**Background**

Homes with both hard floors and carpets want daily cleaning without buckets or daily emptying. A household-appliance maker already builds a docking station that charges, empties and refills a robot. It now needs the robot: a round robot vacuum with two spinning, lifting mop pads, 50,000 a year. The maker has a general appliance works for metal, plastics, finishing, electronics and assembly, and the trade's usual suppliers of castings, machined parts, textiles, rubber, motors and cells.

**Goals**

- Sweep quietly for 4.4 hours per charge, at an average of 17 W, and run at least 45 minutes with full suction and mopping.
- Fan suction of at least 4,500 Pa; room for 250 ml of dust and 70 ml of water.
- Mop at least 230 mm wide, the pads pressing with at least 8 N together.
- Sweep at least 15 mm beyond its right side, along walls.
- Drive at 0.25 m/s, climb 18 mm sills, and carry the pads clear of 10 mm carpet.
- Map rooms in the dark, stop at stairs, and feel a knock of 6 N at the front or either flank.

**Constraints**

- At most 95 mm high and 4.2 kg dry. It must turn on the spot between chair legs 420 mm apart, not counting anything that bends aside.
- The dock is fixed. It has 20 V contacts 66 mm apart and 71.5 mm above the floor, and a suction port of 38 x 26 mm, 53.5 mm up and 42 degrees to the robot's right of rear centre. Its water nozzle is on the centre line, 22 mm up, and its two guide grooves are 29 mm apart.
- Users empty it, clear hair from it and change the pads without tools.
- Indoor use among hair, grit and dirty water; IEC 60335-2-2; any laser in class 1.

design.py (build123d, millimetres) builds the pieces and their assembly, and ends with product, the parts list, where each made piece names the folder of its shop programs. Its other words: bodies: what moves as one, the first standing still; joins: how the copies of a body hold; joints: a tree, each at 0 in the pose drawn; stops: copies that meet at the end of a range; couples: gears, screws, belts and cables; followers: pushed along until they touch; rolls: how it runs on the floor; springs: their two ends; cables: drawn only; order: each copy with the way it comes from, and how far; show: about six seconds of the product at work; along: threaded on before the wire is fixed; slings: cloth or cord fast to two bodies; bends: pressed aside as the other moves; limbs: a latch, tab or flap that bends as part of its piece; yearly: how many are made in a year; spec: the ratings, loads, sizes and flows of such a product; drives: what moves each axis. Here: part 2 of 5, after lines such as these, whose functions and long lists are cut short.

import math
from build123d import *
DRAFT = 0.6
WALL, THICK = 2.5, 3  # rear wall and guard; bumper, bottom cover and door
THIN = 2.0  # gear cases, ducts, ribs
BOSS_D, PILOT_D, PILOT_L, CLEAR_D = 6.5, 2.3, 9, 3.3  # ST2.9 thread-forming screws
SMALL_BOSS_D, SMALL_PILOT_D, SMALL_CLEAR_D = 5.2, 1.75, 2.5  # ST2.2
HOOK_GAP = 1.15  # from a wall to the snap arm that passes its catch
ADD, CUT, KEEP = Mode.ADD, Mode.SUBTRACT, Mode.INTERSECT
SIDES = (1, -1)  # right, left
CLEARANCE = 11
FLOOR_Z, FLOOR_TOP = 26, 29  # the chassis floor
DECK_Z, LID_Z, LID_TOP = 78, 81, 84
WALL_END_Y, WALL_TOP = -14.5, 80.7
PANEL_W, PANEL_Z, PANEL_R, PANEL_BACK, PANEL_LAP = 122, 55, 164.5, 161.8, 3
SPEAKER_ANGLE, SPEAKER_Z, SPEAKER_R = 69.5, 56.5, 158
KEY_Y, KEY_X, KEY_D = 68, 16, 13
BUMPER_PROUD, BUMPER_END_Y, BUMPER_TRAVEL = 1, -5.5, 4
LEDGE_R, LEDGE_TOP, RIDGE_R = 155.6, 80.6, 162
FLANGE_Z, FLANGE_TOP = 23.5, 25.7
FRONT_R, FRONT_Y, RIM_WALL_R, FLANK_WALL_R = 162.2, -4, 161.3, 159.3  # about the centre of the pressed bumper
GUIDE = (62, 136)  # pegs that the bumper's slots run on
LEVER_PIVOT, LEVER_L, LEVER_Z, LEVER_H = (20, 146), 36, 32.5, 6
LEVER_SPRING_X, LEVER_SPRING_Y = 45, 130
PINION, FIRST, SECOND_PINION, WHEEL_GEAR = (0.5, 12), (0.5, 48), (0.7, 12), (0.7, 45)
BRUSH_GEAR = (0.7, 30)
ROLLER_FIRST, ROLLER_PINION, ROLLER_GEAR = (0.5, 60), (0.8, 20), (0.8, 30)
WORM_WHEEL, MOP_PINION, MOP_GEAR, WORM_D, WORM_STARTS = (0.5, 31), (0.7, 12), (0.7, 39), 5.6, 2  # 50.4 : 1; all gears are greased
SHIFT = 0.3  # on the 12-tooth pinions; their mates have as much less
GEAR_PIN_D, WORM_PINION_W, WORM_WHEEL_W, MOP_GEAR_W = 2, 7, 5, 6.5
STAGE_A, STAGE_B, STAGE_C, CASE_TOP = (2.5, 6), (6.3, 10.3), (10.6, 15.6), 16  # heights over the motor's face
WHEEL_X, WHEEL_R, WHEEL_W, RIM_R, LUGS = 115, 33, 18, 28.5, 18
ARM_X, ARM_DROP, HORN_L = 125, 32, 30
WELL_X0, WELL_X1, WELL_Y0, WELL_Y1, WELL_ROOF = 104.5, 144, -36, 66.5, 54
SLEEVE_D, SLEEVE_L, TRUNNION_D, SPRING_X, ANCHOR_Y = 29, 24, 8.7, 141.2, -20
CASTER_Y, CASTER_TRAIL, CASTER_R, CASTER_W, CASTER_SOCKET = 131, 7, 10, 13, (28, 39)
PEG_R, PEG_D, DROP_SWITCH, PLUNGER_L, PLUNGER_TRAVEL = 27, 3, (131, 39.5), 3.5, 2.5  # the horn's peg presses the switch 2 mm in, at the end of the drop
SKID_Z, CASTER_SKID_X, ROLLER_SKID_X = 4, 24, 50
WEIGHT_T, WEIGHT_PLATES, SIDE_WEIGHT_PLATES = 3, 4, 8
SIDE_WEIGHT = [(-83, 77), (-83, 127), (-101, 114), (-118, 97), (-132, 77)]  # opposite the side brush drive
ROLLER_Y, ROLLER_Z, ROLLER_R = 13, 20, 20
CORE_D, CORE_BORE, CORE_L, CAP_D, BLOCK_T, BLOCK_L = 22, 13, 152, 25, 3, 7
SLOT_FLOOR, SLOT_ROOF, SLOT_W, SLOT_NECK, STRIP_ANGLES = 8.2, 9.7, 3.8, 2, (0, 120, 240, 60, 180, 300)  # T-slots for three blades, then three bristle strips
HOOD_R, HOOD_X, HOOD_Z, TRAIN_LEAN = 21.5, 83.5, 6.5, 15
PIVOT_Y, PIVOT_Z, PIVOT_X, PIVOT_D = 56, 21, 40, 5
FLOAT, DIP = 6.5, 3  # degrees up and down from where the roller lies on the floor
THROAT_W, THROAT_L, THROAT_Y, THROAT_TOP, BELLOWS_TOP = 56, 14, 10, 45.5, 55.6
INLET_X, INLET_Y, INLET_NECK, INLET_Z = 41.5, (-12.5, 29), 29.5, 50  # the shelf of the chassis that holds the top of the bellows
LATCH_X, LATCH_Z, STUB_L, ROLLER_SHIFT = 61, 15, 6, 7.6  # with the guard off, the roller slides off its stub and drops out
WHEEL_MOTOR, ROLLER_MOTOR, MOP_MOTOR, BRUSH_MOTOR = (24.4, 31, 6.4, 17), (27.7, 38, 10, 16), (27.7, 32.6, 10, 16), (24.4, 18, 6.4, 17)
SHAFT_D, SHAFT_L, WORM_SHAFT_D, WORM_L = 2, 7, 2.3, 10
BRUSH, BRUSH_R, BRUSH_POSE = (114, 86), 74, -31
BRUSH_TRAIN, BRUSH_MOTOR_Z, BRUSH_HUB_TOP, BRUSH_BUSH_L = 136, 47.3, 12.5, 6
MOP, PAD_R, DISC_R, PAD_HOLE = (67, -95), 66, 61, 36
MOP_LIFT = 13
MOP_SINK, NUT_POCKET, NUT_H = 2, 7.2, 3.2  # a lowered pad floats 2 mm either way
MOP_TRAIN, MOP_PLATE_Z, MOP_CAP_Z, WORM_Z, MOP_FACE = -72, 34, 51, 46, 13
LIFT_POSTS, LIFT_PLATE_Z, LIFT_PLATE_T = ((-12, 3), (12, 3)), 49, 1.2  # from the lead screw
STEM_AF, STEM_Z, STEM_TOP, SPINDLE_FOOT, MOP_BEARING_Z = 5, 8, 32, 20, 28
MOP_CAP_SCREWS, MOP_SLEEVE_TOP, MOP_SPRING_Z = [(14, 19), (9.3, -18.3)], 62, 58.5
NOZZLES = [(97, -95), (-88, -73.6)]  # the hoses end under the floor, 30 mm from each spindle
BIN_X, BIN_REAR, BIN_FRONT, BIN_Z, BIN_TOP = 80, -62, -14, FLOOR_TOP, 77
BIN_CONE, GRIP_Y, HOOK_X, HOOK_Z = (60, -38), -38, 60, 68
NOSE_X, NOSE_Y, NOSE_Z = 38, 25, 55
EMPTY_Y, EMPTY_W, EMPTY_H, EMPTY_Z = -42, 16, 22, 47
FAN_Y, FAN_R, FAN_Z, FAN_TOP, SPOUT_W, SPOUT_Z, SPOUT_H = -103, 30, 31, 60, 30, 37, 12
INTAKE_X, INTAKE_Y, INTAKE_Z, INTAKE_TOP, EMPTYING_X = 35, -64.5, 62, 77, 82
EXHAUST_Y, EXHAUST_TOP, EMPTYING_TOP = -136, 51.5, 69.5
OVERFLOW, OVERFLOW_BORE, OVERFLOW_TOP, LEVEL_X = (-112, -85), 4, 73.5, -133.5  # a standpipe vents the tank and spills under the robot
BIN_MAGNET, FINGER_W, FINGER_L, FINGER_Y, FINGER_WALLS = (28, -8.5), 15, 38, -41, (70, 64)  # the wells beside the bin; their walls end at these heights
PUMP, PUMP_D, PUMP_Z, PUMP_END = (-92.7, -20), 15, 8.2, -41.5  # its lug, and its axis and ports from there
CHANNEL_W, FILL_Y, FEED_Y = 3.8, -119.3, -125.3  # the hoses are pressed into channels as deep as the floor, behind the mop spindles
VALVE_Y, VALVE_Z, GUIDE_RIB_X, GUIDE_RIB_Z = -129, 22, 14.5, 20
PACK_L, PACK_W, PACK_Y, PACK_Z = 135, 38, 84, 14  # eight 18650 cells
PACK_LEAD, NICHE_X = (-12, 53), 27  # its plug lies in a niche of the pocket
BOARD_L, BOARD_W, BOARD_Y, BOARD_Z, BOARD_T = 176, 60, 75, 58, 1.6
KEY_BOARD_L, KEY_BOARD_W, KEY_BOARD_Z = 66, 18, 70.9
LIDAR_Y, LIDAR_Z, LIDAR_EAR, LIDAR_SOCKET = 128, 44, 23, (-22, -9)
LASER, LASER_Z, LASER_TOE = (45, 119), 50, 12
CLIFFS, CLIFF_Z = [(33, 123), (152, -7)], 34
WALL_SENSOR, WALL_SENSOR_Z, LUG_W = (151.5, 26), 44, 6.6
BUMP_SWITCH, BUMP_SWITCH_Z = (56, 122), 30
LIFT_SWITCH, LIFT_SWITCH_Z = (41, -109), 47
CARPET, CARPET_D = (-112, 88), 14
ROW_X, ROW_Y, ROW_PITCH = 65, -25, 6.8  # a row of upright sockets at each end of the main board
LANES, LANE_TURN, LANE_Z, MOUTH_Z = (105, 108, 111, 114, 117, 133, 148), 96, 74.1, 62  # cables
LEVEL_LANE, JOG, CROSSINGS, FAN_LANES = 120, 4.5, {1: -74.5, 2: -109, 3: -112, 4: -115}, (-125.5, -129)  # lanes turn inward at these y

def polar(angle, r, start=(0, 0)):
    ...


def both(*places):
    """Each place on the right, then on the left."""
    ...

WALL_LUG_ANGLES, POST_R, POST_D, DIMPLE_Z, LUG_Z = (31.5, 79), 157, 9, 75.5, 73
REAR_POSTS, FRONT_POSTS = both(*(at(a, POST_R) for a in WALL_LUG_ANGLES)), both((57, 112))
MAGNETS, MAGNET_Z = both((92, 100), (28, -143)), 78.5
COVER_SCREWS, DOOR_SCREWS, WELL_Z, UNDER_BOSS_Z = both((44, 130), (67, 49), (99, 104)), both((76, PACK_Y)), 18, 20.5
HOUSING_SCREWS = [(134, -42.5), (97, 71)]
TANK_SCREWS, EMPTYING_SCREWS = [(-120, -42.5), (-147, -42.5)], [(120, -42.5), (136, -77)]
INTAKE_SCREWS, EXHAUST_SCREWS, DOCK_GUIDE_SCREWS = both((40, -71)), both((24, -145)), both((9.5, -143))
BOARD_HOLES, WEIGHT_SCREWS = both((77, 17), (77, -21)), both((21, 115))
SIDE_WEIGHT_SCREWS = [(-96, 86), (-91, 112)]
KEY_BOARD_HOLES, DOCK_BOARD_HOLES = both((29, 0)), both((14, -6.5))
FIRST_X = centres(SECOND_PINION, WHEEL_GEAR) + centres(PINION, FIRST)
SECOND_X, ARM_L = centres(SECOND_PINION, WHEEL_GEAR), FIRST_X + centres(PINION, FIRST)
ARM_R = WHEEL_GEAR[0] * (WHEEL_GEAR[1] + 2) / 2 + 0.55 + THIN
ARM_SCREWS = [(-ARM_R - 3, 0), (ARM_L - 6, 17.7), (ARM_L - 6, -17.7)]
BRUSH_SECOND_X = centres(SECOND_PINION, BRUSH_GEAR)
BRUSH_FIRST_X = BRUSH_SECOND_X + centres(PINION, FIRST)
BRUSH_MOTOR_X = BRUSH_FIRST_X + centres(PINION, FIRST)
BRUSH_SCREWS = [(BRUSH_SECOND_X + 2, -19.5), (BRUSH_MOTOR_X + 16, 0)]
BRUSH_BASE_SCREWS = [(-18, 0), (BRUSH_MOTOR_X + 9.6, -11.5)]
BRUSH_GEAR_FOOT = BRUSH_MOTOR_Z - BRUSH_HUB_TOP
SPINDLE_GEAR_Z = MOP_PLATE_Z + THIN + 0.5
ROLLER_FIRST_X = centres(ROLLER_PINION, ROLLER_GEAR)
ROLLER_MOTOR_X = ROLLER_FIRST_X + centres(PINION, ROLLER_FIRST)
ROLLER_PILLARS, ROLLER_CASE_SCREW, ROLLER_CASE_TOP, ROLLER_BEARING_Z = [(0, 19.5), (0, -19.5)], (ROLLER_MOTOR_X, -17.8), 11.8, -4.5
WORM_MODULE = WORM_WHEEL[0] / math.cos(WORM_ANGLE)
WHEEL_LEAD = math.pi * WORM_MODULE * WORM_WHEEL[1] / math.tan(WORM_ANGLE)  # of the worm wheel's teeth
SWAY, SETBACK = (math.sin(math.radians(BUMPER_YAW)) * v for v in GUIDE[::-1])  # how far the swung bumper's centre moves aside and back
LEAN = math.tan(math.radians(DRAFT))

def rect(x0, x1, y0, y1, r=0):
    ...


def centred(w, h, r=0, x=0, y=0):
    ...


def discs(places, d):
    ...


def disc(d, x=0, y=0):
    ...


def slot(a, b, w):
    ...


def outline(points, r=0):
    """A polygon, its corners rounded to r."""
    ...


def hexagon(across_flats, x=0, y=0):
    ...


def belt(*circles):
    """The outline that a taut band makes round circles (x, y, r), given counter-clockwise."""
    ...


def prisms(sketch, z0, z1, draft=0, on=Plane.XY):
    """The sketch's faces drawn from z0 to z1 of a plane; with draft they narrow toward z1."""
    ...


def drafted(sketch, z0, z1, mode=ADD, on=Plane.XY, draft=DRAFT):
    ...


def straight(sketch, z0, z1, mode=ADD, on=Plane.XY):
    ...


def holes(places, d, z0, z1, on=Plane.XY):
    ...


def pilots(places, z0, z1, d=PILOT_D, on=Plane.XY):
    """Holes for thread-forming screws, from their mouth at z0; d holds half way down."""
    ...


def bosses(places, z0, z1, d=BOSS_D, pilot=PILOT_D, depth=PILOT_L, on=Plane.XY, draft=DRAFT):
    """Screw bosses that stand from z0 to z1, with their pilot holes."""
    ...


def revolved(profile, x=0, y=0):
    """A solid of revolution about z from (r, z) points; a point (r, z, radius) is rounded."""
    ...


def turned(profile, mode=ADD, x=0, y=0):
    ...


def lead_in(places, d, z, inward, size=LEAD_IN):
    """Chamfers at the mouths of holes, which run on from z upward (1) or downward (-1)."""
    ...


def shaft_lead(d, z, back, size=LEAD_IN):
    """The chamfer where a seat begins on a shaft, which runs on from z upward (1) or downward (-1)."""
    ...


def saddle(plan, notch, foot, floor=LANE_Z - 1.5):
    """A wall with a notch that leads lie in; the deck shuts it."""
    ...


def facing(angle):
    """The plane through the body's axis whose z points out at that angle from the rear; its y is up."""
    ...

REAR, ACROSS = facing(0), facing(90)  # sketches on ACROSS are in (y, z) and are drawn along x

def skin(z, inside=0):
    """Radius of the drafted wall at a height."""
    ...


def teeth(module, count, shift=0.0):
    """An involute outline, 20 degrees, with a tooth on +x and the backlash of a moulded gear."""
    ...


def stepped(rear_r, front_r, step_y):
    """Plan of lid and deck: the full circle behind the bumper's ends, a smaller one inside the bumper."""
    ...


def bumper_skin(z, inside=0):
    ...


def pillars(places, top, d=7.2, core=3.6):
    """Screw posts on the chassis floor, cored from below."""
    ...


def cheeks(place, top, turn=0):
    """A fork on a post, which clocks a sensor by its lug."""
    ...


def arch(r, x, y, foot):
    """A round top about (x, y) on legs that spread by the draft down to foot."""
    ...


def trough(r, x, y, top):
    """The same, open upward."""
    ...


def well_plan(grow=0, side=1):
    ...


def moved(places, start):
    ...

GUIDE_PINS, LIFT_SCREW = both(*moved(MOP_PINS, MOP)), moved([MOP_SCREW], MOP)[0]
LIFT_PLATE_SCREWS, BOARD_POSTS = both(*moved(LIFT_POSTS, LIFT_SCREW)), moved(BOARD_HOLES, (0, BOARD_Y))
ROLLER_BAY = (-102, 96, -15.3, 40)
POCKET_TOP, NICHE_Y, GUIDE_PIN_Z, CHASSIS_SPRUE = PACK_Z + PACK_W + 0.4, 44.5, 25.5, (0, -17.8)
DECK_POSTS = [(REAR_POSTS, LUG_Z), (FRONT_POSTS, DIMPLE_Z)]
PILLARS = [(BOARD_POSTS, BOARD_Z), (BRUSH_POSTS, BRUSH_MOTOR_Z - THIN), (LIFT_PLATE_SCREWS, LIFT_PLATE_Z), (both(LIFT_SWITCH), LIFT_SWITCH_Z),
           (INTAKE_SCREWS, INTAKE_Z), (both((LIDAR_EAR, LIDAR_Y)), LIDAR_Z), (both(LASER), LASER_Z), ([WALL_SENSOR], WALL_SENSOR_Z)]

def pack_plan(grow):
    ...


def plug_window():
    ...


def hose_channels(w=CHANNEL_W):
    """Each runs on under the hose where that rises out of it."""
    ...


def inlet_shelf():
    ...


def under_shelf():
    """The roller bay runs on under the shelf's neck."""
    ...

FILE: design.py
def make_chassis():
    wall_r, strip = skin(FLOOR_TOP, WALL) - 0.3, WELL_X0 - WALL
    with BuildPart() as chassis:
        front = disc(2 * FRONT_R, 0, FRONT_Y) & disc(2 * FRONT_R, SWAY, -SETBACK) & disc(2 * FRONT_R, -SWAY, -SETBACK)  # clear of the bumper, pressed or swung
        straight((disc(2 * wall_r) & rect(-170, 170, -170, WALL_END_Y)) + (front & rect(-170, 170, WALL_END_Y, 170)), FLOOR_Z, FLOOR_TOP)
        for channel in hose_channels(CHANNEL_W + 3.6):
            straight(channel, FLOOR_Z, FLOOR_Z - 1.5)
        for channel in hose_channels():
            straight(channel, FLOOR_TOP, FLOOR_Z, CUT)

        # under the floor: the frame round roller and wheels, saddles, bosses
        drafted(rect(-WELL_X0, WELL_X0, ROLLER_BAY[2] - THIN, ROLLER_BAY[2]), FLOOR_Z, CLEARANCE + 1)
        for side in SIDES:
            drafted(rect(side * strip, side * WELL_X0, ROLLER_BAY[2] - 1, WELL_Y1), FLOOR_Z, 15)
            drafted(rect(side * WELL_X1, side * (WELL_X1 + THIN), WELL_Y0, 52), FLOOR_Z, 19)
            drafted(rect(side * (PIVOT_X + 2.9), side * (PIVOT_X + 6.4), PIVOT_Y - 5.5, PIVOT_Y + 6.5), FLOOR_Z, PIVOT_Z - 2.4)
        straight(arch(PIVOT_D / 2 + 0.1, PIVOT_Y, PIVOT_Z, 15), -PIVOT_X - 7, PIVOT_X + 7, CUT, ACROSS)
        drafted(pack_plan(1 + THIN) - pack_plan(1.1) - centred(2 * NICHE_X + 0.2, 10, y=PACK_Y - PACK_W / 2), FLOOR_Z, PACK_Z + 0.4)
        for a, b, c, d in ((25, 105, 25, 136), (66, 105, 66, 120), (86, 67, 86, 108), (86, 76, 120, 76), (70, 98, 86, 98), (NICHE_X + 1.2, 45, NICHE_X + 1.2, 62)):
            for side in SIDES:
                drafted(slot((side * a, b), (side * c, d), THIN), FLOOR_Z, PACK_Z + 0.8)
        drafted(disc(4.6, *CHASSIS_SPRUE), FLOOR_Z, CLEARANCE + 1)
        through = COVER_SCREWS + DOOR_SCREWS + both(*HOUSING_SCREWS, BUMP_SWITCH) + TANK_SCREWS + EMPTYING_SCREWS + EXHAUST_SCREWS + WEIGHT_SCREWS + [PUMP]
        drafted(discs(through, BOSS_D), FLOOR_Z, UNDER_BOSS_Z)
        drafted(discs(SIDE_WEIGHT_SCREWS, 8.4), FLOOR_Z, UNDER_BOSS_Z)
        straight(discs(GUIDE_PINS, 8), FLOOR_Z, GUIDE_PIN_Z - 1.1)
        drafted(disc(CARPET_D + 4, *CARPET), FLOOR_Z, 21)
        holes([CARPET], CARPET_D + 0.15, FLOOR_Z, 20)

        # on the floor: battery pocket, bin bay, rim walls, seats
        drafted(pack_plan(1 + THIN), FLOOR_TOP, POCKET_TOP + THIN)
        drafted(rect(-84, 84, NICHE_Y - WALL, NICHE_Y), FLOOR_TOP, POCKET_TOP + THIN)
        drafted(rect(-NICHE_X - WALL, NICHE_X + WALL, NICHE_Y - 1, PACK_Y), FLOOR_TOP, POCKET_TOP + THIN)
        drafted(pack_plan(1), FLOOR_Z, POCKET_TOP, CUT)
        drafted(rect(-NICHE_X, NICHE_X, NICHE_Y, PACK_Y), FLOOR_Z, POCKET_TOP, CUT)
        straight(plug_window(), POCKET_TOP, POCKET_TOP + THIN, CUT)
        straight(inlet_shelf() - throat(7.2), INLET_Z, INLET_Z + THIN)
        rim = rect(0.3 - INLET_X, INLET_X - 0.3, INLET_Y[0] + 3, INLET_Y[1] - 0.3, 2) - rect(2.1 - INLET_X, INLET_X - 2.1, -30, INLET_Y[1] - 2.1)
        stays = [centred(1.8, NICHE_Y - INLET_Y[1] + 0.6, x=side * (INLET_NECK - 3), y=(NICHE_Y + INLET_Y[1]) / 2 - 1) for side in SIDES]
        drafted(rim + stays, INLET_Z + THIN, BOARD_Z - 1)
        add(under_shelf(), mode=CUT)
        bay_x, bay_y = BIN_X + 0.4, BIN_REAR - 0.5
        drafted(outline([(-45, bay_y), (-bay_x, bay_y), (-bay_x, -18), (-bay_x - 2.3, -18), (-bay_x - 2.3, bay_y - 2.3), (-45, bay_y - 2.3)]), FLOOR_TOP, HOOK_Z - 6)
        drafted(rect(45, BIN_X, bay_y - 2.3, bay_y), FLOOR_TOP, HOOK_Z - 6)
        drafted(discs(both(BIN_CONE), 8), FLOOR_TOP, FLOOR_TOP + 4, draft=20)  # they draw the bin against its gaskets
        drafted(discs(both(BIN_CONE), 3.6), FLOOR_Z, FLOOR_TOP + 2, CUT)
        drafted(centred(THIN, EMPTY_W + 7.6, x=EMPTYING_X + 1.1, y=EMPTY_Y), FLOOR_TOP, FLOOR_TOP + 4.2)  # sill of the emptying duct
        for x0, x1, y0, y1, top in ((140, 170, -23, 20, DECK_Z), (-170, -140, -23, 53, DECK_Z), (-170, -106, 71, 170, DECK_Z), (-103, -68, 100, 170, 46), (-28, 28, 140, 170, 46)):
            r = FLANK_WALL_R if top == DECK_Z else RIM_WALL_R
            drafted((disc(2 * r, 0, FRONT_Y) - disc(2 * (r - WALL), 0, FRONT_Y)) & rect(x0, x1, y0, y1), FLOOR_TOP, top - 0.2, draft=0.8)
        for side in SIDES:
            x, y = side * LEVER_SPRING_X, LEVER_SPRING_Y
            drafted(rect(x - 4.3, x + 4.3, y - THIN, y + 8) - rect(x - 2.7, x + 2.7, y, y + 9), FLOOR_TOP, LEVER_Z + 2.5)
        drafted(disc(44.6, 0, FAN_Y) - disc(40.4, 0, FAN_Y), FLOOR_TOP, FAN_Z + 4)
        drafted(rect(-SPOUT_W / 2, SPOUT_W / 2, EXHAUST_Y - THIN, EXHAUST_Y), FLOOR_TOP, SPOUT_Z - 0.1)
        drafted(centred(PUMP_D + 2, THIN, x=PUMP[0], y=PUMP[1] - 18), FLOOR_TOP, FLOOR_TOP + 5)
        straight(disc(PUMP_D + 0.1, PUMP[0], FLOOR_TOP + PUMP_Z), 16 - PUMP[1], 20 - PUMP[1], CUT, REAR)
        drafted(centred(33, 2.8, y=-SPEAKER_R + 1.4).rotate(Axis.Z, SPEAKER_ANGLE), FLOOR_TOP, SPEAKER_Z + 1)
        straight(trough(14.05, 0, SPEAKER_Z, 70), SPEAKER_R - 5, SPEAKER_R + 1, CUT, facing(SPEAKER_ANGLE))
        drafted(disc(15, 0, CASTER_Y), FLOOR_TOP, CASTER_SOCKET[0] + WALL)
        drafted(disc(10, 0, CASTER_Y), FLOOR_TOP, CASTER_SOCKET[1])
        holes([(0, CASTER_Y)], 10.6, FLOOR_Z, CASTER_SOCKET[0])
        holes([(0, CASTER_Y)], 5.2, FLOOR_Z, CASTER_SOCKET[1])
        lead_in([(0, CASTER_Y)], 5.2, CASTER_SOCKET[0], 1, 0.6)
        ribs = [((s * a, b), (s * c, d)) for s in SIDES for a, b, c, d in ((70, 68, 86, 68), (56, 43.5, 56, 62.5))]
        for a, b in ribs:
            drafted(slot(a, b, 1.9), FLOOR_TOP, LIDAR_Z - 0.5)

        # posts, and webs to the walls that they stand by
        for places, wall_y, top in ((LIFT_PLATE_SCREWS, bay_y - 1.5, LIFT_PLATE_Z), (FRONT_POSTS, PACK_Y + PACK_W / 2 + 1.6, POCKET_TOP)):
            for x, y in places:
                drafted(rect(x - 2.5, x + 2.5, y, wall_y), FLOOR_TOP, top - 0.5)
        for side in SIDES:
            for (x, y), top, turn in ((LASER, LASER_Z, LASER_TOE), (LIFT_SWITCH, LIFT_SWITCH_Z, 0), (BUMP_SWITCH, BUMP_SWITCH_Z, 0)):
                cheeks((side * x, y), top, side * turn)
        cheeks(WALL_SENSOR, WALL_SENSOR_Z)
        for places, top in DECK_POSTS:
            pillars(places, top, POST_D, 5.4)
        for places, top in PILLARS:
            pillars(places, top)
        drafted(discs(both(*CLIFFS) + DOCK_GUIDE_SCREWS, BOSS_D), FLOOR_TOP, CLIFF_Z)
        straight(discs(INTAKE_SCREWS, 5.2) - discs(INTAKE_SCREWS, 3), INTAKE_Z, INTAKE_Z + THIN - 0.2)  # these collars locate the intake duct
        straight(discs(both(BUMP_SWITCH), BOSS_D), FLOOR_TOP, BUMP_SWITCH_Z)
        straight(discs(both(LEVER_PIVOT), 9), FLOOR_TOP, LEVER_Z - LEVER_H / 2)
        drafted(discs(both(LEVER_PIVOT), 5.8), FLOOR_TOP, LEVER_Z + LEVER_H / 2 + 0.2)
        drafted(discs(GUIDE_PINS, 8), FLOOR_TOP, MOP_PLATE_Z - MOP_SINK)
        holes(GUIDE_PINS, 3.97, GUIDE_PIN_Z, MOP_PLATE_Z)
        lead_in(GUIDE_PINS, 3.97, MOP_PLATE_Z - MOP_SINK, -1)
        straight(discs(NOZZLES, 7), FLOOR_TOP, FLOOR_TOP + 1.5)
        drafted(disc(10.6, *CARPET) - disc(6, *CARPET), FLOOR_TOP, FLOOR_TOP + SIDE_WEIGHT_PLATES * WEIGHT_T + 1)
        holes(NOZZLES, CHANNEL_W, FLOOR_Z, FLOOR_TOP + 1.5)
        pilots(SIDE_WEIGHT_SCREWS, UNDER_BOSS_Z, FLOOR_TOP, 3.4)
        pilots(through, UNDER_BOSS_Z, FLOOR_TOP)
        pilots(both(*CLIFFS, LEVER_PIVOT) + DOCK_GUIDE_SCREWS, 36, FLOOR_TOP)
        holes(both(*CLIFFS, LEVER_PIVOT) + DOCK_GUIDE_SCREWS, PILOT_D, FLOOR_TOP, FLOOR_Z)
        holes(both(BUMP_SWITCH), PILOT_D, FLOOR_TOP, BUMP_SWITCH_Z)

        # openings
        windows = [rect(*ROLLER_BAY), discs(both(MOP), 24), disc(16.6, *BRUSH), disc(6, *CARPET), discs(both(LIFT_SCREW), 12.6), slot((-8, VALVE_Y), (0, VALVE_Y), 5), disc(9, *OVERFLOW)]
        windows += [well_plan(0, side) for side in SIDES] + [rect(x - 3.7, x + 3.7, y + 3.8, y + 20.2) for x, y in both(*CLIFFS)]
        add([solid for window in windows for solid in prisms(window, FLOOR_Z, FLOOR_TOP)], mode=CUT)
        for side in SIDES:
            straight(rect(side * 85, side * strip, ARM_L - 14, ARM_L + 14), FLOOR_Z, FLOOR_TOP, CUT)
            straight(disc(SLEEVE_D - 0.1, ARM_L, WHEEL_R), side * (strip - 3), side * (WELL_X0 + 1), CUT, ACROSS)
            straight(disc(TRUNNION_D + 0.24, ARM_L, WHEEL_R), side * (WELL_X1 - 1), side * (WELL_X1 + THIN + 0.5), CUT, ACROSS)
    return chassis.part


def bin_plan(grow):
    return [rect(-BIN_X - grow, BIN_X + grow, BIN_REAR - grow, BIN_FRONT + grow, 4 + grow), rect(-NOSE_X - grow, NOSE_X + grow, BIN_FRONT - 12, NOSE_Y + grow, 4 + grow)]


BIN_HOOKS = [(side * HOOK_X, y, way) for side in SIDES for y, way in ((BIN_FRONT, 1), (BIN_REAR, -1))]


def hook_ears(grow):
    reach = HOOK_GAP + 1.4 + grow
    return [rect(x - 7.5 - grow, x + 7.5 + grow, BIN_REAR - reach, BIN_FRONT + reach) for x in (HOOK_X, -HOOK_X)]


def finger_wells(grow):
    return centred(2 * (BIN_X + FINGER_W + grow), FINGER_L + 2 * grow, 8 + grow, y=FINGER_Y)


def make_deck():
    with BuildPart() as deck:
        straight(stepped(161.6, LEDGE_R - BUMPER_TRAVEL - 0.6, -12), DECK_Z, LID_Z)
        ribs = [((-38, 31), (126, 31)), ((-80, 102), (80, 102)), ((-120, 84), (120, 84)), ((-60, 124), (-24, 124)), ((24, 124), (60, 124)), ((-50, -115), (-96, -115)), ((50, -115), (96, -115))]
        ribs += [((s * a, b), (s * c, d)) for s in SIDES for a, b, c, d in ((44, 48, 44, 136), (76, 48, 76, 122), (126, -36, 126, 76), (44, 48, 126, 48), (48, -66, 48, -135))]
        for a, b in ribs:
            straight(slot(a, b, 1.5), DECK_Z, DECK_Z - 2.5)
        straight(discs(REAR_POSTS + FRONT_POSTS, POST_D), DECK_Z, DIMPLE_Z)
        holes(REAR_POSTS + FRONT_POSTS, 6.2, LID_Z, DIMPLE_Z + WALL)
        holes(REAR_POSTS + FRONT_POSTS, CLEAR_D, LID_Z, DIMPLE_Z)
        seat = INTAKE_Z + THIN  # two more screws, beside the mop springs, hold the deck down and the intake duct with it
        drafted(discs(INTAKE_SCREWS, POST_D + 0.2), DECK_Z, seat)
        drafted(discs(INTAKE_SCREWS, 6.3), LID_Z, seat + WALL, CUT)
        holes(INTAKE_SCREWS, CLEAR_D, seat, seat + WALL)
        holes(GUIDE_PINS, 4.5, DECK_Z, LID_Z)  # these steady the guide pins
        lead_in(GUIDE_PINS, 4.5, DECK_Z, 1, 0.8)
        holes(both(LIFT_SCREW), 10.5, DECK_Z, LID_Z - 1.2)  # room for the encoders' magnets
        for side, foot in zip(SIDES, FINGER_WALLS):  # walls keep fingers from the leads
            drafted((finger_wells(1.6) - finger_wells(0)) & rect(side * (BIN_X + 4), side * 120, -90, 0), DECK_Z, foot)
        for x, y in MAGNETS:  # the rear pockets clock the lid; the key bezel centres it
            width = 10.4 if y < 0 else 11.6
            straight(slot((x, y - 0.6), (x, y + 0.6), width + 3), DECK_Z, MAGNET_Z - 2.8)
            drafted(slot((x, y - 0.6), (x, y + 0.6), width), LID_Z, MAGNET_Z - 1, CUT, draft=3)
        drafted(discs(both(MOP), 13), DECK_Z, MOP_SPRING_Z + MOP_LIFT + 0.5)  # spigots of the mop springs, and upper stops
        drafted(discs(both(MOP), 10), MOP_SPRING_Z + MOP_LIFT, DECK_Z, CUT)
        straight(centred(24, THIN, y=FAN_Y - 12), DECK_Z, INTAKE_TOP)  # holds the intake duct on the fan
        bosses(moved(KEY_BOARD_HOLES, (0, KEY_Y)), DECK_Z, KEY_BOARD_Z + BOARD_T, SMALL_BOSS_D, SMALL_PILOT_D, 6.5)
        holes(both((KEY_X, KEY_Y)), KEY_D - 0.1, DECK_Z, LID_Z)
        straight(slot((-3, KEY_Y), (3, KEY_Y), 2), DECK_Z, LID_Z, CUT)
        straight(rect(-48, 48, -170, -140) - disc(2 * (PANEL_BACK - 1.5)), DECK_Z, LID_Z, CUT)  # room for the panes' flanges
        wings, nose = (plan.moved(Location((0, -0.3))) for plan in bin_plan(0.6))
        straight(wings + nose + hook_ears(0.8) + finger_wells(0), DECK_Z, LID_Z, CUT)  # bin opening with finger room
    return deck.part


def make_keeper():
    with BuildPart() as keeper:
        straight(disc(9), 0, 1)
    return keeper.part


def make_counterweight():
    """One of the plates that lie round the caster's socket."""
    half = [(28, -24), (28, -8), (18.5, -8), (18.5, 5), (13.5, 11), (13.5, 22)]
    with BuildPart() as plate:
        straight(outline(half + [(-x, y) for x, y in half[::-1]]), 0, WEIGHT_T)
        holes([(0, 0)], 15.6, 0, WEIGHT_T)
        holes(moved(WEIGHT_SCREWS, (0, -CASTER_Y)), 3.6, 0, WEIGHT_T)
    return plate.part


def make_side_weight():
    """One of the plates in the left front corner; it sits round the sleeve of the carpet sensor's lead."""
    return sheet_piece(outline(SIDE_WEIGHT) - disc(11, *CARPET) - discs(SIDE_WEIGHT_SCREWS, 4.8), WEIGHT_T)


def screw_wells(places):
    drafted(discs(places, 9.6), CLEARANCE + 1, UNDER_BOSS_Z)


def screw_recesses(places):
    drafted(discs(places, 6.4), CLEARANCE, WELL_Z, CUT)
    holes(places, CLEAR_D, WELL_Z, UNDER_BOSS_Z)


def door_plan(grow):
    """Its tongue covers the niche, so that the pack's plug is reached straight from below."""
    return centred(162 + 2 * grow, 41 + 2 * grow, 4 + grow, y=PACK_Y) + rect(-NICHE_X - grow, NICHE_X + grow, NICHE_Y + 1.5 - grow, PACK_Y, 2 + grow)


def dish(inside):
    """The bottom cover's body, with the ramp that takes the robot over a sill."""
    top = FLANGE_Z - 0.3
    return revolved([(0, CLEARANCE + inside), (146 - inside * 0.3, CLEARANCE + inside), (FRONT_R - 0.4 - inside * 1.3, top - 2 + inside * 0.5),
                     (FRONT_R - 0.4 - inside * 1.3, top + inside), (0, top + inside)]).moved(Location((0, FRONT_Y, 0), (0, 0, -90)))


def make_bottom_cover():
    edge, strip, inner = ROLLER_BAY[3], WELL_X0 - WALL - 0.4, CLEARANCE + THICK
    rest = PIVOT_Z - 5 / math.cos(math.radians(DIP)) - (PIVOT_Y - edge - 1) * math.tan(math.radians(DIP))
    with BuildPart() as cover:
        add(dish(0) - dish(THICK))
        screw_wells(COVER_SCREWS)
        straight(rect(1 - strip, strip - 1, edge + 1, edge + 1 + THIN), inner, rest)  # the roller frame's lower stop
        for side in SIDES:
            drafted(rect(side * (PIVOT_X + 3.2), side * (PIVOT_X + 6.1), PIVOT_Y - 4, PIVOT_Y + 4), inner, PIVOT_Z - PIVOT_D / 2 - 0.1)
        add(dish(0), mode=KEEP)
        straight(outline([(-strip, edge), (strip, edge), (strip, WELL_Y1 + 1), (170, WELL_Y1 + 1), (170, 170), (-170, 170), (-170, WELL_Y1 + 1), (-strip, WELL_Y1 + 1)]), 0, 30, KEEP)
        screw_recesses(COVER_SCREWS)
        # Skids carry a sill's edge under the caster and the roller guard.
        caster_skid = [(107, CLEARANCE + 1), (119, SKID_Z), (132, SKID_Z), (148, CLEARANCE + 5.5), (140, CLEARANCE + 1)]
        roller_skid = [(edge + 1, CLEARANCE + 1), (edge + 1.2, SKID_Z), (edge + 4, SKID_Z), (edge + 22, CLEARANCE + 1)]
        for x, profile in ((CASTER_SKID_X, caster_skid), (ROLLER_SKID_X, roller_skid)):
            for side in SIDES:
                add(prisms(outline(profile), -80, 80, on=ACROSS)[0] & prisms(centred(WALL, 400, x=side * x), 20, 0, DRAFT)[0])
        for x, y in both(GUIDE):  # pegs in the bumper's slots
            add(prisms(disc(BOSS_D + 0.2, x, y), CLEARANCE + 1, FLOOR_Z - 0.1, DRAFT)[0] & (dish(0.5) + prisms(disc(10, x, y), 20, 30)[0]))
            drafted(disc(3, x, y), FLOOR_Z, CLEARANCE + 8.5, CUT)
        x, y = CLIFFS[0]
        for window in (door_plan(0.3), disc(41, 0, CASTER_Y), disc(17.5, *BRUSH), disc(CARPET_D + 1, *CARPET), *(centred(7, 22, 2, side * x, y + 15) for side in SIDES)):
            straight(window, 0, 30, CUT)
    return cover.part


def make_battery_door():
    with BuildPart() as door:
        drafted(door_plan(0), CLEARANCE + THICK, CLEARANCE)
        screw_wells(DOOR_SCREWS)
        screw_recesses(DOOR_SCREWS)
    return door.part


def make_bumper_lever():
    """The right one, about its pivot; turned over it is the left one."""
    nose_x = LEVER_PIVOT[0] + LEVER_L
    nose = (LEVER_L, math.sqrt((bumper_skin(LEVER_Z + LEVER_H / 2, THICK) - 3) ** 2 - nose_x**2) - LEVER_PIVOT[1])
    seat, half = LEVER_SPRING_X - LEVER_PIVOT[0], LEVER_H / 2
    with BuildPart() as lever:
        plan = disc(10) + slot((0, 0), nose, 3.4) + disc(6, *nose) + rect(seat - 3, seat + 3, -1, 2) + rect(LEVER_L - 0.1, LEVER_L + 1.5, -10.5, nose[1])
        for z in (half, -half):
            drafted(plan, 0, z)
        holes([(0, 0)], 6.1, -half, half)
        holes([nose, (seat, 1.7)], 2.2, -half, half)
        straight(disc(3.6, seat, 0), 0, 4, on=REAR)
    return lever.part


# ======================================================================== gears

def make_pinion():
    """The shaft's end stops in its hub."""
    top, depth = STAGE_A[1] - STAGE_A[0], SHAFT_L - STAGE_A[0]
    with BuildPart() as pinion:
        straight(teeth(*PINION, SHIFT), 0, top)
        straight(disc(4.4), top, depth + 1.2)
        holes([(0, 0)], SHAFT_D - 0.04, 0, depth)
        lead_in([(0, 0)], SHAFT_D - 0.04, 0, 1, 0.3)
    return pinion.part


def cluster(wheel, wheel_shift, wheel_w, pinion, pinion_shift, length, bore=GEAR_PIN_D + 0.1):
    straight(teeth(*wheel, wheel_shift), 0, wheel_w)
    straight(teeth(*pinion, pinion_shift), wheel_w, length)
    holes([(0, 0)], bore, 0, length)


def recess(inner_d, outer_d, z0, z1):
    drafted(disc(outer_d) - disc(inner_d), z0, z1, CUT)


def make_first_gear():
    with BuildPart() as gear:
        cluster(FIRST, -SHIFT, STAGE_A[1] - STAGE_A[0], PINION, SHIFT, STAGE_B[1] - STAGE_A[0])
        recess(6, 19, 0, 1.5)
    return gear.part


def make_second_gear():
    with BuildPart() as gear:
        cluster(FIRST, -SHIFT, STAGE_B[1] - STAGE_B[0], SECOND_PINION, SHIFT, STAGE_C[1] - STAGE_B[0])
        recess(6, 19, 0, 2)
    return gear.part


def d_shaft(grow=0):
    return disc(8 + 2 * grow) & rect(-9, 3.2 + grow, -9, 9)


def make_wheel_gear():
    with BuildPart() as gear:
        straight(teeth(*WHEEL_GEAR, -SHIFT), *STAGE_C)
        recess(9, 25, STAGE_C[1], STAGE_C[0] + 2.4)
        drafted(disc(10.3), STAGE_C[0], 0, draft=1)
        straight(disc(8.02), 0, -5)  # seat of bearing 688
        drafted(d_shaft(), -5, -13, draft=1)
        shaft_lead(7.72, -13, 1)
        straight(disc(7), STAGE_C[1], CASE_TOP + THIN)
        drafted(disc(4.6), CASE_TOP + THIN, -3, CUT)
        pilots([(0, 0)], -13, -3)
    return gear.part


def make_brush_gear():
    foot = BRUSH_GEAR_FOOT
    with BuildPart() as gear:
        straight(teeth(*BRUSH_GEAR, -SHIFT), *STAGE_C)
        recess(8.5, 15, STAGE_C[0], STAGE_C[0] + 2.5)
        drafted(disc(9.2), STAGE_C[1], foot - BRUSH_BUSH_L - 1.2, draft=1)
        straight(disc(7.92), foot - BRUSH_BUSH_L - 1.2, foot)
        shaft_lead(7.92, foot, -1, 0.3)
        drafted(centred(5.05, 5.05), foot, foot + 4.5)
        drafted(disc(4.5), STAGE_C[0], foot - 3, CUT)
        holes([(0, 0)], SMALL_PILOT_D, foot - 4, foot + 5)
    return gear.part


def make_roller_cluster():
    with BuildPart() as gear:
        cluster(ROLLER_FIRST, -SHIFT, STAGE_A[1] - STAGE_A[0], ROLLER_PINION, 0, ROLLER_CASE_TOP - 0.5 - STAGE_A[0])
        recess(6, 10.6, ROLLER_CASE_TOP - 0.5 - STAGE_A[0], 2.5)
        recess(16, 25, 0, 1.5)
    return gear.part


def make_roller_gear():
    z0, z1 = STAGE_B[0], ROLLER_CASE_TOP - 0.5
    with BuildPart() as gear:
        straight(teeth(*ROLLER_GEAR), z0, z1)
        recess(8, 18, z1, z0 + 2.2)
        drafted(disc(8.8), z0, ROLLER_BEARING_Z + 5)
        straight(disc(8.02), ROLLER_BEARING_Z + 5, -7)
        shaft_lead(8.02, -7, 1, 0.3)
        drafted(centred(5.5, 5.5), -6.6, -7 - STUB_L)
        straight(disc(7), z1, ROLLER_CASE_TOP + THIN)
        drafted(disc(3.4), ROLLER_CASE_TOP + THIN, -7 - STUB_L, CUT)
    return gear.part


def make_worm_wheel(blank=False):
    """A pinion, and over it the right-handed helical wheel that the worm meets."""
    top, pitch_r = WORM_PINION_W + WORM_WHEEL_W, WORM_MODULE * WORM_WHEEL[1] / 2
    twist = 360 * WORM_WHEEL_W / WHEEL_LEAD
    with BuildPart() as gear:
        straight(teeth(*MOP_PINION, SHIFT).rotate(Axis.Z, 180 / MOP_PINION[1]), 0, WORM_PINION_W)
        if blank:
            drafted(disc(2 * (pitch_r + WORM_MODULE) + 0.05), WORM_PINION_W, top)
        else:
            section = teeth(WORM_MODULE, WORM_WHEEL[1]).moved(Location((0, 0, WORM_PINION_W), (0, 0, -twist / 2)))
            add(Solid.extrude_linear_with_rotation(section, (0, 0, WORM_PINION_W), (0, 0, WORM_WHEEL_W), twist))
        holes([(0, 0)], 3.1, 0, top)
        holes([(0, 0)], 7.5, top - 3, top)
    return gear.part


def make_spindle():
    z0 = SPINDLE_GEAR_Z
    with BuildPart() as spindle:
        straight(teeth(*MOP_GEAR, -SHIFT), z0, z0 + MOP_GEAR_W)
        recess(12.4, 21.4, z0 + MOP_GEAR_W, z0 + 2.4)
        drafted(disc(12), z0, MOP_BEARING_Z + 5, draft=1.5)
        straight(disc(10.02), MOP_BEARING_Z + 5, MOP_BEARING_Z)  # bearing 6800
        drafted(disc(9.98), MOP_BEARING_Z, SPINDLE_FOOT, draft=1)  # runs in the lip seal
        drafted(disc(12.2), z0 + 2.4, MOP_CAP_Z, draft=1.2)
        straight(disc(10.02), MOP_CAP_Z, MOP_CAP_Z + 5)
        shaft_lead(10.02, MOP_CAP_Z + 5, -1)
        shaft_lead(9.7, SPINDLE_FOOT, 1)
        drafted(hexagon(STEM_AF + 0.35), SPINDLE_FOOT, STEM_TOP, CUT)
        drafted(disc(6.5), MOP_CAP_Z + 5, STEM_TOP + 3, CUT)
        holes([(0, 0)], 5.91, STEM_TOP, STEM_TOP + 3)
    return spindle.part


WORM_LEAD, WORM_ROOT_D, WORM_TIP_D = math.pi * WORM_MODULE * WORM_STARTS, WORM_D - 2.5 * WORM_WHEEL[0], WORM_D + 2 * WORM_WHEEL[0]
WORM_GAP, WORM_BORE = 0.42, WORM_SHAFT_D - 0.02


def make_worm():
    """Right-handed, two starts; a groove crosses +x at z = 0."""
    r0, r1 = WORM_ROOT_D / 2, WORM_TIP_D / 2 + 0.1
    flare = (r1 - r0) * math.tan(math.radians(20))
    with BuildPart() as turn:
        with BuildSketch(Plane.XZ):
            add(outline([(r0, -WORM_GAP / 2), (r1, -WORM_GAP / 2 - flare), (r1, WORM_GAP / 2 + flare), (r0, WORM_GAP / 2)]))
        with BuildLine():
            Helix(WORM_LEAD, WORM_LEAD, WORM_D / 2)
        sweep(is_frenet=True)
    with BuildPart() as worm:
        add(prisms(disc(WORM_TIP_D), -WORM_L / 2, WORM_L / 2)[0].rotate(Axis.Z, 100))
        for k in range(-3 * WORM_STARTS, 2 * WORM_STARTS):
            add(turn.part.moved(Location((0, 0, k * WORM_LEAD / WORM_STARTS))), mode=CUT)
        holes([(0, 0)], WORM_BORE, -WORM_L, WORM_L)
        lead_in([(0, 0)], WORM_BORE, WORM_L / 2, -1, 0.3)
    return worm.part


# ======================================================================== gear cases

def gear_case(plan, ears, top, motor, motor_x, pins):
    """A floor with the motor's face on z = 0, a wall round plan(0), and a boss (x, height) for each gear pin."""
    floor = plan(0) + disc(motor[0] + 1, motor_x, 0)
    for ear in ears:
        floor += ear
    straight(floor, 0, THIN)
    drafted(plan(0) - plan(THIN), THIN, top, draft=1)
    for x, z in pins:
        drafted(disc(4.5, x, 0), THIN, z)
        holes([(x, 0)], GEAR_PIN_D + 0.03, 0.8, z)
        lead_in([(x, 0)], GEAR_PIN_D, z, -1, 0.3)
    holes([(motor_x, 0)], motor[2] + 0.1, 0, THIN)
    holes([(motor_x, s * motor[3] / 2) for s in SIDES], 2.8, 0, THIN)


def gear_cover(plan, ears, top, pins):
    plate = plan(0)
    for ear in ears:
        plate += ear
    straight(plate, top, top + THIN)
    for x, z in pins:
        drafted(disc(4.5, x, 0), top, z)
        holes([(x, 0)], GEAR_PIN_D + 0.05, z, top + 1.1)
        lead_in([(x, 0)], GEAR_PIN_D, z, 1, 0.3)


def ear(place, toward, w):
    return slot(place, toward, w)


def arm_plan(inside):
    return belt((0, 0, ARM_R - inside), (ARM_L, -7, 7 - inside), (ARM_L, 7, 7 - inside))


def arm_ears(w):
    return [ear(p, (p[0] * 0.7, 0) if p[1] == 0 else (p[0], p[1] / 2), w) for p in ARM_SCREWS]


TRAIN_PINS = ((SECOND_X, STAGE_B[0] - 0.1, STAGE_C[1] + 0.1), (FIRST_X, STAGE_A[0] - 0.1, STAGE_B[1] + 0.2))


def make_arm_case():
    with BuildPart() as case:
        gear_case(arm_plan, arm_ears(SMALL_BOSS_D) + [disc(SLEEVE_D, ARM_L, 0)], CASE_TOP, WHEEL_MOTOR, ARM_L, [pin[:2] for pin in TRAIN_PINS])
        drafted(disc(SLEEVE_D, ARM_L, 0) - disc(WHEEL_MOTOR[0] + 0.2, ARM_L, 0), 0, -SLEEVE_L)  # the inner journal
        drafted(disc(20.2), 0, -6.2, draft=1)
        holes([(0, 0)], 15.96, THIN, -5)  # bearing 688, shut in between this lip and the gear
        holes([(0, 0)], 13.4, -5, -6.2)
        lead_in([(0, 0)], 15.96, THIN, -1)
        holes(ARM_SCREWS, SMALL_CLEAR_D, 0, THIN)
    return case.part


HORN, PEG = (polar(90 - ARM_DROP / 2, r, (ARM_L, 0)) for r in (HORN_L, PEG_R))


def make_right_arm_cover():
    face = CASE_TOP + THIN
    with BuildPart() as cover:
        gear_cover(arm_plan, arm_ears(SMALL_BOSS_D + 0.2) + [slot((ARM_L, 0), HORN, 6)], CASE_TOP, [pin[::2] for pin in TRAIN_PINS])
        straight(slot(polar(90 - ARM_DROP / 2, 18, (ARM_L, 0)), HORN, 6), CASE_TOP, CASE_TOP - 1.6)
        drafted(disc(PEG_D + 0.2, *PEG), CASE_TOP, DROP_SWITCH[0] - ARM_X - 2)
        bosses(ARM_SCREWS, CASE_TOP, THIN, SMALL_BOSS_D, SMALL_PILOT_D, 14)
        straight(disc(12, ARM_L, 0), face, face + 0.7)
        straight(disc(TRUNNION_D, ARM_L, 0), face, face + 3)  # the outer journal
        holes([(ARM_L, 0)], 5, face, face + 3)
        holes([(0, 0)], 7.2, CASE_TOP, face)
        lead_in([(0, 0)], 7.2, CASE_TOP, 1, 0.3)
        holes([HORN], 2.2, CASE_TOP - 2, face)
    return cover.part

def mirrored(part, about):
    with BuildPart() as other:
        add(mirror(part, about, mode=Mode.PRIVATE))
    return other.part


def make_left_arm_cover():
    return mirrored(make_right_arm_cover(), Plane.XZ)


def wheel_arch(grow):
    """The room over the wheel, grown by a wall's thickness."""
    crown = prisms(disc(2 * (WHEEL_R + 2.3 + grow), 0, WHEEL_R), 90, 150, on=ACROSS)[0]
    return crown & prisms(rect(WELL_X0 - grow, ARM_X + 0.4 + grow, -60, 60), FLOOR_TOP, 80, DRAFT)[0] & prisms(rect(90, 150, -60, 60), WELL_ROOF - 4, 80)[0]


DROP_SWITCH_Z = WELL_ROOF + THIN + 2.9
SPRING_Z, SPRING_FRONT_Y = WHEEL_R + HORN[1], HORN[0] - 4
HORN_CROSSING = LANE_TURN + BOARD_Y + ROW_Y + 6 * ROW_PITCH  # x + y along the outermost lane's diagonal


def nose_window():
    return rect(SPRING_X - 2, SPRING_X + 2, ANCHOR_Y - 2.6, ANCHOR_Y - 5)


def make_right_wheel_housing():
    top, lean = WELL_ROOF + THIN, math.radians(ARM_DROP / 2)
    stop_y = ARM_L - (top - WHEEL_R) * math.tan(lean) - 3 / math.cos(lean)
    with BuildPart() as housing:
        drafted(well_plan(THIN), FLOOR_TOP, top)
        add(wheel_arch(THIN))
        for place, toward in zip(HOUSING_SCREWS, ((HOUSING_SCREWS[0][0], WELL_Y0), (WELL_X0 + 1, WELL_Y1 - 1))):
            straight(ear(place, toward, 7), FLOOR_TOP, FLOOR_TOP + THIN)
        drafted(well_plan(), FLOOR_TOP, WELL_ROOF, CUT)
        add(wheel_arch(0), mode=CUT)
        holes(HOUSING_SCREWS, CLEAR_D, FLOOR_TOP, FLOOR_TOP + THIN)
        straight(arch(SLEEVE_D / 2 - 0.05, ARM_L, WHEEL_R, 20), WELL_X0 - 3, WELL_X0 + 1, CUT, ACROSS)
        straight(arch(TRUNNION_D / 2 + 0.12, ARM_L, WHEEL_R, 20), WELL_X1 - 1, WELL_X1 + 3, CUT, ACROSS)
        straight(rect(SPRING_X - 2.3, SPRING_X + 2.3, stop_y, WELL_Y1 - 5), WELL_ROOF, top, CUT)  # the horn's slot; its rear end is the lower stop
        straight(rect(ARM_X + 4, ARM_X + 16, -1.5, 1.5), WELL_ROOF, WHEEL_R + ARM_R - 0.04)  # upper stop
        straight(rect(DROP_SWITCH[0] - 3, SPRING_X, PEG[0] - 2.3, PEG[0] + 2.3), WELL_ROOF, top, CUT)  # the peg passes here when the housing goes on
        back, eye = ANCHOR_Y - 2.6, SPRING_Z + 1  # the spring hooks round this post, under its nose
        post = outline([(ANCHOR_Y, top), (ANCHOR_Y - 0.1, eye + 2), (back - 1, eye + 2), (back - 1.1, eye), (back + 0.1, eye), (back, top)])
        add(prisms(post, 0, 170, on=ACROSS)[0] & prisms(centred(3, 20, 0, SPRING_X, ANCHOR_Y), top, eye + 3, DRAFT)[0])
        straight(nose_window(), WELL_ROOF, top, CUT)
        seat = DROP_SWITCH[0], DROP_SWITCH[1] - 3.25
        straight(centred(15.4, 9.1, 0, *seat) - centred(13, 6.7, 0, *seat), top, top + 1.2)
        for y, foot in ((36, top), (0, 2 * WHEEL_R + 2.6)):  # the harness runs over the wheel in two saddles
            saddle(rect(WELL_X0 - 1.7, LEVEL_LANE + 2.9, y - 0.9, y + 0.9), rect(LANES[0] - 1, LEVEL_LANE + 1.2, y - 2, y + 2), foot)
    return housing.part


def make_left_wheel_housing():
    return mirrored(make_right_wheel_housing(), Plane.YZ)


def rim(inside=0):
    half, r = WHEEL_W / 2, RIM_R - inside
    return [(r - half * LEAN, half), (r, 0), (r - half * LEAN, -half)]


def make_wheel_hub():
    half, r = WHEEL_W / 2, RIM_R - THIN
    with BuildPart() as hub:
        turned([*rim(), (r + 0.1, -half), (r, -1.2), (6, -1.2), (5.9, -5.5), (0, -5.5), (0, 5), (5.25, 5), (5.6, 1.2), (r, 1.2), (r + 0.1, half)][::-1])
        drafted(disc(24.4) - disc(21.2), 1.2, half - 0.5)  # hair labyrinth round the bearing's boss
        for angle in range(0, 360, 60):
            drafted(rect(5, r + 0.5, -0.75, 0.75).rotate(Axis.Z, angle), -1.2, -5)
        drafted(d_shaft(0.03), 5, -3, CUT, draft=1)
        holes([(0, 0)], CLEAR_D, -6, 0)
    return hub.part


def make_tyre():
    half, base, step = WHEEL_W / 2, WHEEL_R - 2, 360 / LUGS
    with BuildPart() as tyre:
        turned([*rim(), (base - 0.1, -half), (base, 0), (base - 0.1, half)])
        lug = disc(2 * WHEEL_R) & outline([(base - 1, -3.6), (WHEEL_R + 1, -3.2), (WHEEL_R + 1, 3.2), (base - 1, 3.6)])
        for side in SIDES:
            block = prisms(lug, 0, side * half, DRAFT)[0]
            add([block.rotate(Axis.Z, 90 + step * (k + (side > 0) / 2)) for k in range(LUGS)])
    return tyre.part


def make_caster_fork():
    """About the swivel axis."""
    cheek, under = CASTER_W / 2 + 0.4, 2 * CASTER_R + 1.6
    with BuildPart() as fork:
        straight(disc(30, 0, -2), under, under + WALL)
        straight(disc(10), under + WALL, CASTER_SOCKET[0])
        side_view = belt((-CASTER_TRAIL, CASTER_R, 4.5), (7, under + 1, 0.5), (-13, under + 1, 0.5))
        for side in SIDES:
            add(prisms(side_view, -20, 20, on=ACROSS)[0] & prisms(rect(side * cheek, side * (cheek + 3), -20, 20), under + 0.5, 0, DRAFT)[0])
        holes([(-CASTER_TRAIL, CASTER_R)], 2.96, -20, 20, ACROSS)
        holes([(0, 0)], 4.94, under, CASTER_SOCKET[0])
    return fork.part


def make_caster_wheel():
    half, r = CASTER_W / 2, CASTER_R
    with BuildPart() as wheel:
        profile = [(r, 0), (r - 0.4, half - 1.5), (r - 1.4, half), (r - 2.8, half), (r - 2.9, 1.1), (3.6, 1.1), (3.5, half), (1.58, half)]
        turned(profile + [(a, -b) for a, b in profile[:0:-1]])
    return wheel.part


STEM_FOOT = 2 * CASTER_R + 1.6
STEM_D, CLIP_Z, CLIP_GROOVE = 5, CASTER_SOCKET[1] + 0.1, (4, 1.2)  # a rubber ring in this groove holds the caster in; a hand pulls it out


def make_caster_stem():
    z, top, r, (groove_d, groove_w) = CLIP_Z - STEM_FOOT, CLIP_Z - STEM_FOOT + 2.6, STEM_D / 2, CLIP_GROOVE
    with BuildPart() as stem:
        turned([(0, -1.5), (3.75, -1.5, 0.4), (3.75, 0), (r, 0), (r, z), (groove_d / 2, z), (groove_d / 2, z + groove_w), (r, z + groove_w),
                (r, top - 0.4), (r - 0.4, top), (0, top)])
    return stem.part


def brush_plan(inside):
    return belt((0, 0, 15 - inside), (BRUSH_MOTOR_X, -8, 7 - inside), (BRUSH_MOTOR_X, 8, 7 - inside))


BRUSH_PINS = [(x, *pin[1:]) for x, pin in zip((BRUSH_SECOND_X, BRUSH_FIRST_X), TRAIN_PINS)]


def brush_base_ears(w):
    return [ear(p, (p[0] * 0.8, p[1] * 0.8), w) for p in BRUSH_BASE_SCREWS]


def make_brush_case():
    with BuildPart() as case:
        ears = [ear(p, (min(p[0], BRUSH_MOTOR_X + 4), p[1] / 2), 7) for p in BRUSH_SCREWS] + brush_base_ears(SMALL_BOSS_D)
        gear_case(brush_plan, ears, CASE_TOP, BRUSH_MOTOR, BRUSH_MOTOR_X, [pin[:2] for pin in BRUSH_PINS])
        drafted(disc(4.4), THIN, STAGE_C[1])  # stub axle of the brush gear
        drafted(disc(2.2), 0, STAGE_C[0] + 1, CUT)
        holes(BRUSH_SCREWS, CLEAR_D, 0, THIN)
        holes(BRUSH_BASE_SCREWS, SMALL_CLEAR_D, 0, THIN)
    return case.part


def make_brush_base():
    foot = BRUSH_GEAR_FOOT - 1
    with BuildPart() as base:
        gear_cover(brush_plan, brush_base_ears(SMALL_BOSS_D + 0.2), CASE_TOP, [pin[::2] for pin in BRUSH_PINS])
        bosses(BRUSH_BASE_SCREWS, CASE_TOP, THIN, SMALL_BOSS_D, SMALL_PILOT_D, 14)
        drafted(disc(16.3), CASE_TOP + THIN, foot)
        drafted(disc(10), CASE_TOP, foot, CUT)
        holes([(0, 0)], 11.96, foot - BRUSH_BUSH_L, foot)
        lead_in([(0, 0)], 11.96, foot, -1)
    return base.part


def make_brush_felt():
    with BuildPart() as felt:
        straight(disc(14) - disc(7.7), 0, 1)
    return felt.part


# ======================================================================== roller

ROLLER_PLANE = Plane(origin=(-HOOD_X - THIN, ROLLER_Y, ROLLER_Z), x_dir=(0, *polar(90 - TRAIN_LEAN, 1)), z_dir=(-1, 0, 0))
LATCHES = [(side * LATCH_X, way) for side in SIDES for way in SIDES]
HOOD_HALF = HOOD_R + THIN + (ROLLER_Z - HOOD_Z) * LEAN
LATCH_REACH = HOOD_HALF + HOOK_GAP
HOOD_ARCHES = ((1, CAP_D / 2 + 0.15), (-1, 10.1))  # for the bearing block, and for the gear case's boss
BLOCK_END = CORE_L / 2 + WALL + 1.6 + BLOCK_L


def throat(grow):
    return centred(THROAT_W + 2 * grow, THROAT_L + 2 * grow, 3 + grow, y=THROAT_Y)


def hood(grow):
    return prisms(arch(HOOD_R + grow, ROLLER_Y, ROLLER_Z, HOOD_Z), -HOOD_X - grow - (0 if grow else 1), 100, on=ACROSS)[0] \
        & prisms(rect(-HOOD_X - (9 if grow else 0), HOOD_X + grow + 0.3, -40, 60), HOOD_Z, 60, DRAFT)[0]


def make_roller_frame():
    reach, swing = PIVOT_Y - ROLLER_BAY[3], math.radians(FLOAT)
    arm_top = PIVOT_Z + (FLOOR_Z - PIVOT_Z - reach * math.sin(swing)) / math.cos(swing)  # meets the chassis floor at full float
    front = ROLLER_Y + HOOD_HALF
    with BuildPart() as frame:
        add(hood(THIN))
        drafted(throat(THIN + 0.1), ROLLER_Z + 12, THROAT_TOP)
        for x, way in LATCHES:
            drafted(centred(14, 3, x=x, y=ROLLER_Y + way * (HOOD_HALF - 0.5)), HOOD_Z, LATCH_Z)
        side_view = outline([(front - 2, HOOD_Z), (front, HOOD_Z), (front + 2.4, PIVOT_Z - 5), (PIVOT_Y - 10, PIVOT_Z - 5), (PIVOT_Y + 1.5, PIVOT_Z - 3.2),
                             (PIVOT_Y + 3.5, PIVOT_Z), (PIVOT_Y + 1.5, arm_top), (front - 2, arm_top)])
        for side in SIDES:
            plan = rect(side * (PIVOT_X - 0.4), side * (PIVOT_X + 2.6), 0, 70)
            slab = prisms(plan, PIVOT_Z, 30, DRAFT)[0] + prisms(plan, PIVOT_Z, 0, DRAFT)[0]
            add(slab & prisms(side_view, -60, 60, on=ACROSS)[0])
            straight(disc(PIVOT_D, PIVOT_Y, PIVOT_Z), side * (PIVOT_X + 1), side * (PIVOT_X + 6.4), on=ACROSS)
        add(hood(0), mode=CUT)
        drafted(throat(0.1), ROLLER_Z + 10, THROAT_TOP, CUT)
        for side, r in HOOD_ARCHES:
            straight(arch(r, ROLLER_Y, ROLLER_Z, 0), 0, side * 90, CUT, ACROSS)
        bosses(ROLLER_PILLARS, 0, ROLLER_CASE_TOP, 6, depth=11, on=ROLLER_PLANE)
    return frame.part


def roller_plan(inside):
    middle = (ROLLER_FIRST_X, 0, 18 - inside)
    return belt((0, 0, 15.4 - inside), middle, (ROLLER_MOTOR_X, -7, 7 - inside), (ROLLER_MOTOR_X, 7, 7 - inside), middle)


def roller_ears(w):
    return [ear(p, (p[0], p[1] / 2), w) for p in ROLLER_PILLARS] + [ear(ROLLER_CASE_SCREW, (ROLLER_MOTOR_X - 2, -9), BOSS_D + 0.2)]


def make_roller_gear_case():
    with BuildPart() as case:
        gear_case(roller_plan, roller_ears(8.8), ROLLER_CASE_TOP, ROLLER_MOTOR, ROLLER_MOTOR_X, [(ROLLER_FIRST_X, STAGE_A[0] - 0.1)])
        drafted(slot(ROLLER_CASE_SCREW, (ROLLER_CASE_SCREW[0], -16), BOSS_D), THIN, ROLLER_CASE_TOP, draft=1)
        pilots([ROLLER_CASE_SCREW], ROLLER_CASE_TOP, THIN + 0.5)
        drafted(disc(20), 0, -5.5, draft=1)
        holes([(0, 0)], 15.96, THIN, ROLLER_BEARING_Z)  # bearing 688, shut in between this lip and the gear
        holes([(0, 0)], 13.4, ROLLER_BEARING_Z, -5.5)
        lead_in([(0, 0)], 15.96, THIN, -1)
        holes(ROLLER_PILLARS, 6.3, 0, THIN)
    return case.part


def make_roller_gear_cover():
    with BuildPart() as cover:
        gear_cover(roller_plan, roller_ears(BOSS_D), ROLLER_CASE_TOP, [(ROLLER_FIRST_X, ROLLER_CASE_TOP - 0.3)])
        holes([(0, 0)], 7.2, ROLLER_CASE_TOP, ROLLER_CASE_TOP + THIN)
        holes(ROLLER_PILLARS + [ROLLER_CASE_SCREW], CLEAR_D, ROLLER_CASE_TOP, ROLLER_CASE_TOP + THIN)
    return cover.part


def tee(play, *blade):
    """A T-foot on +x, with that play in its slot, and what stands on it: (radius, half width) from the neck outward."""
    half = [(SLOT_FLOOR + play, SLOT_W / 2 - play), (SLOT_ROOF - play, SLOT_W / 2 - play), (SLOT_ROOF - play, SLOT_NECK / 2 - play), *blade]
    return [(r, -w) for r, w in half] + half[::-1]


def core_section():
    return disc(CORE_D) - disc(CORE_BORE) - [outline(tee(0, (CORE_D, SLOT_NECK / 2))).rotate(Axis.Z, angle) for angle in STRIP_ANGLES]


def make_roller_core():
    """Blades and bristle strips slide into its T-slots, and the caps shut them in."""
    with BuildPart() as core:
        straight(core_section(), -CORE_L / 2, CORE_L / 2)
    return core.part


BLADE_SECTION = tee(0.05, (CORE_D / 2 + 0.1, SLOT_NECK / 2 - 0.05), (ROLLER_R - 0.1, 0.6))


def make_roller_blade():
    with BuildPart() as blade:
        straight(outline(BLADE_SECTION), -CORE_L / 2, CORE_L / 2)
    return blade.part


def make_bristle_strip():
    with BuildPart() as strip:
        straight(outline(tee(0.05, (CORE_D / 2 + 0.1, SLOT_NECK / 2 - 0.05), (ROLLER_R - 0.1, 1.7))), -CORE_L / 2, CORE_L / 2)
    return strip.part


def roller_cap(boss_d):
    """A flange from z = 0 outward, and a plug that goes into the core."""
    straight(disc(CAP_D), 0, WALL)
    drafted(disc(CORE_BORE - 0.04) - disc(CORE_BORE - 2.8), 0, -6)
    shaft_lead(CORE_BORE - 0.16, -6, 1, 0.3)
    drafted(disc(boss_d), 0, -7)


def make_drive_cap():
    with BuildPart() as cap:
        roller_cap(11)
        drafted(centred(5.7, 5.7), WALL, -7, CUT)
        drafted(centred(6.7, 6.7), WALL, WALL - 0.6, CUT, draft=45)
    return cap.part


def make_idle_cap():
    with BuildPart() as cap:
        roller_cap(7)
        holes([(0, 0)], 2.95, WALL, -5.5)
        lead_in([(0, 0)], 2.95, WALL, -1, 0.3)
    return cap.part


def make_roller_felt():
    with BuildPart() as felt:
        straight(disc(20) - disc(12), 0, 1.5)
    return felt.part


def make_bearing_block():
    with BuildPart() as block:
        drafted(disc(CAP_D), 0, BLOCK_L)
        drafted(disc(CAP_D - 4) - disc(10), BLOCK_L, BLOCK_T, CUT, draft=2)
        drafted(disc(6.02), 0, 6, CUT, draft=0.6)  # the bush wedges in
        lead_in([(0, 0)], 6.02, 0, 1)
        holes([(0, 0)], 3.6, 6, BLOCK_L)
    return block.part
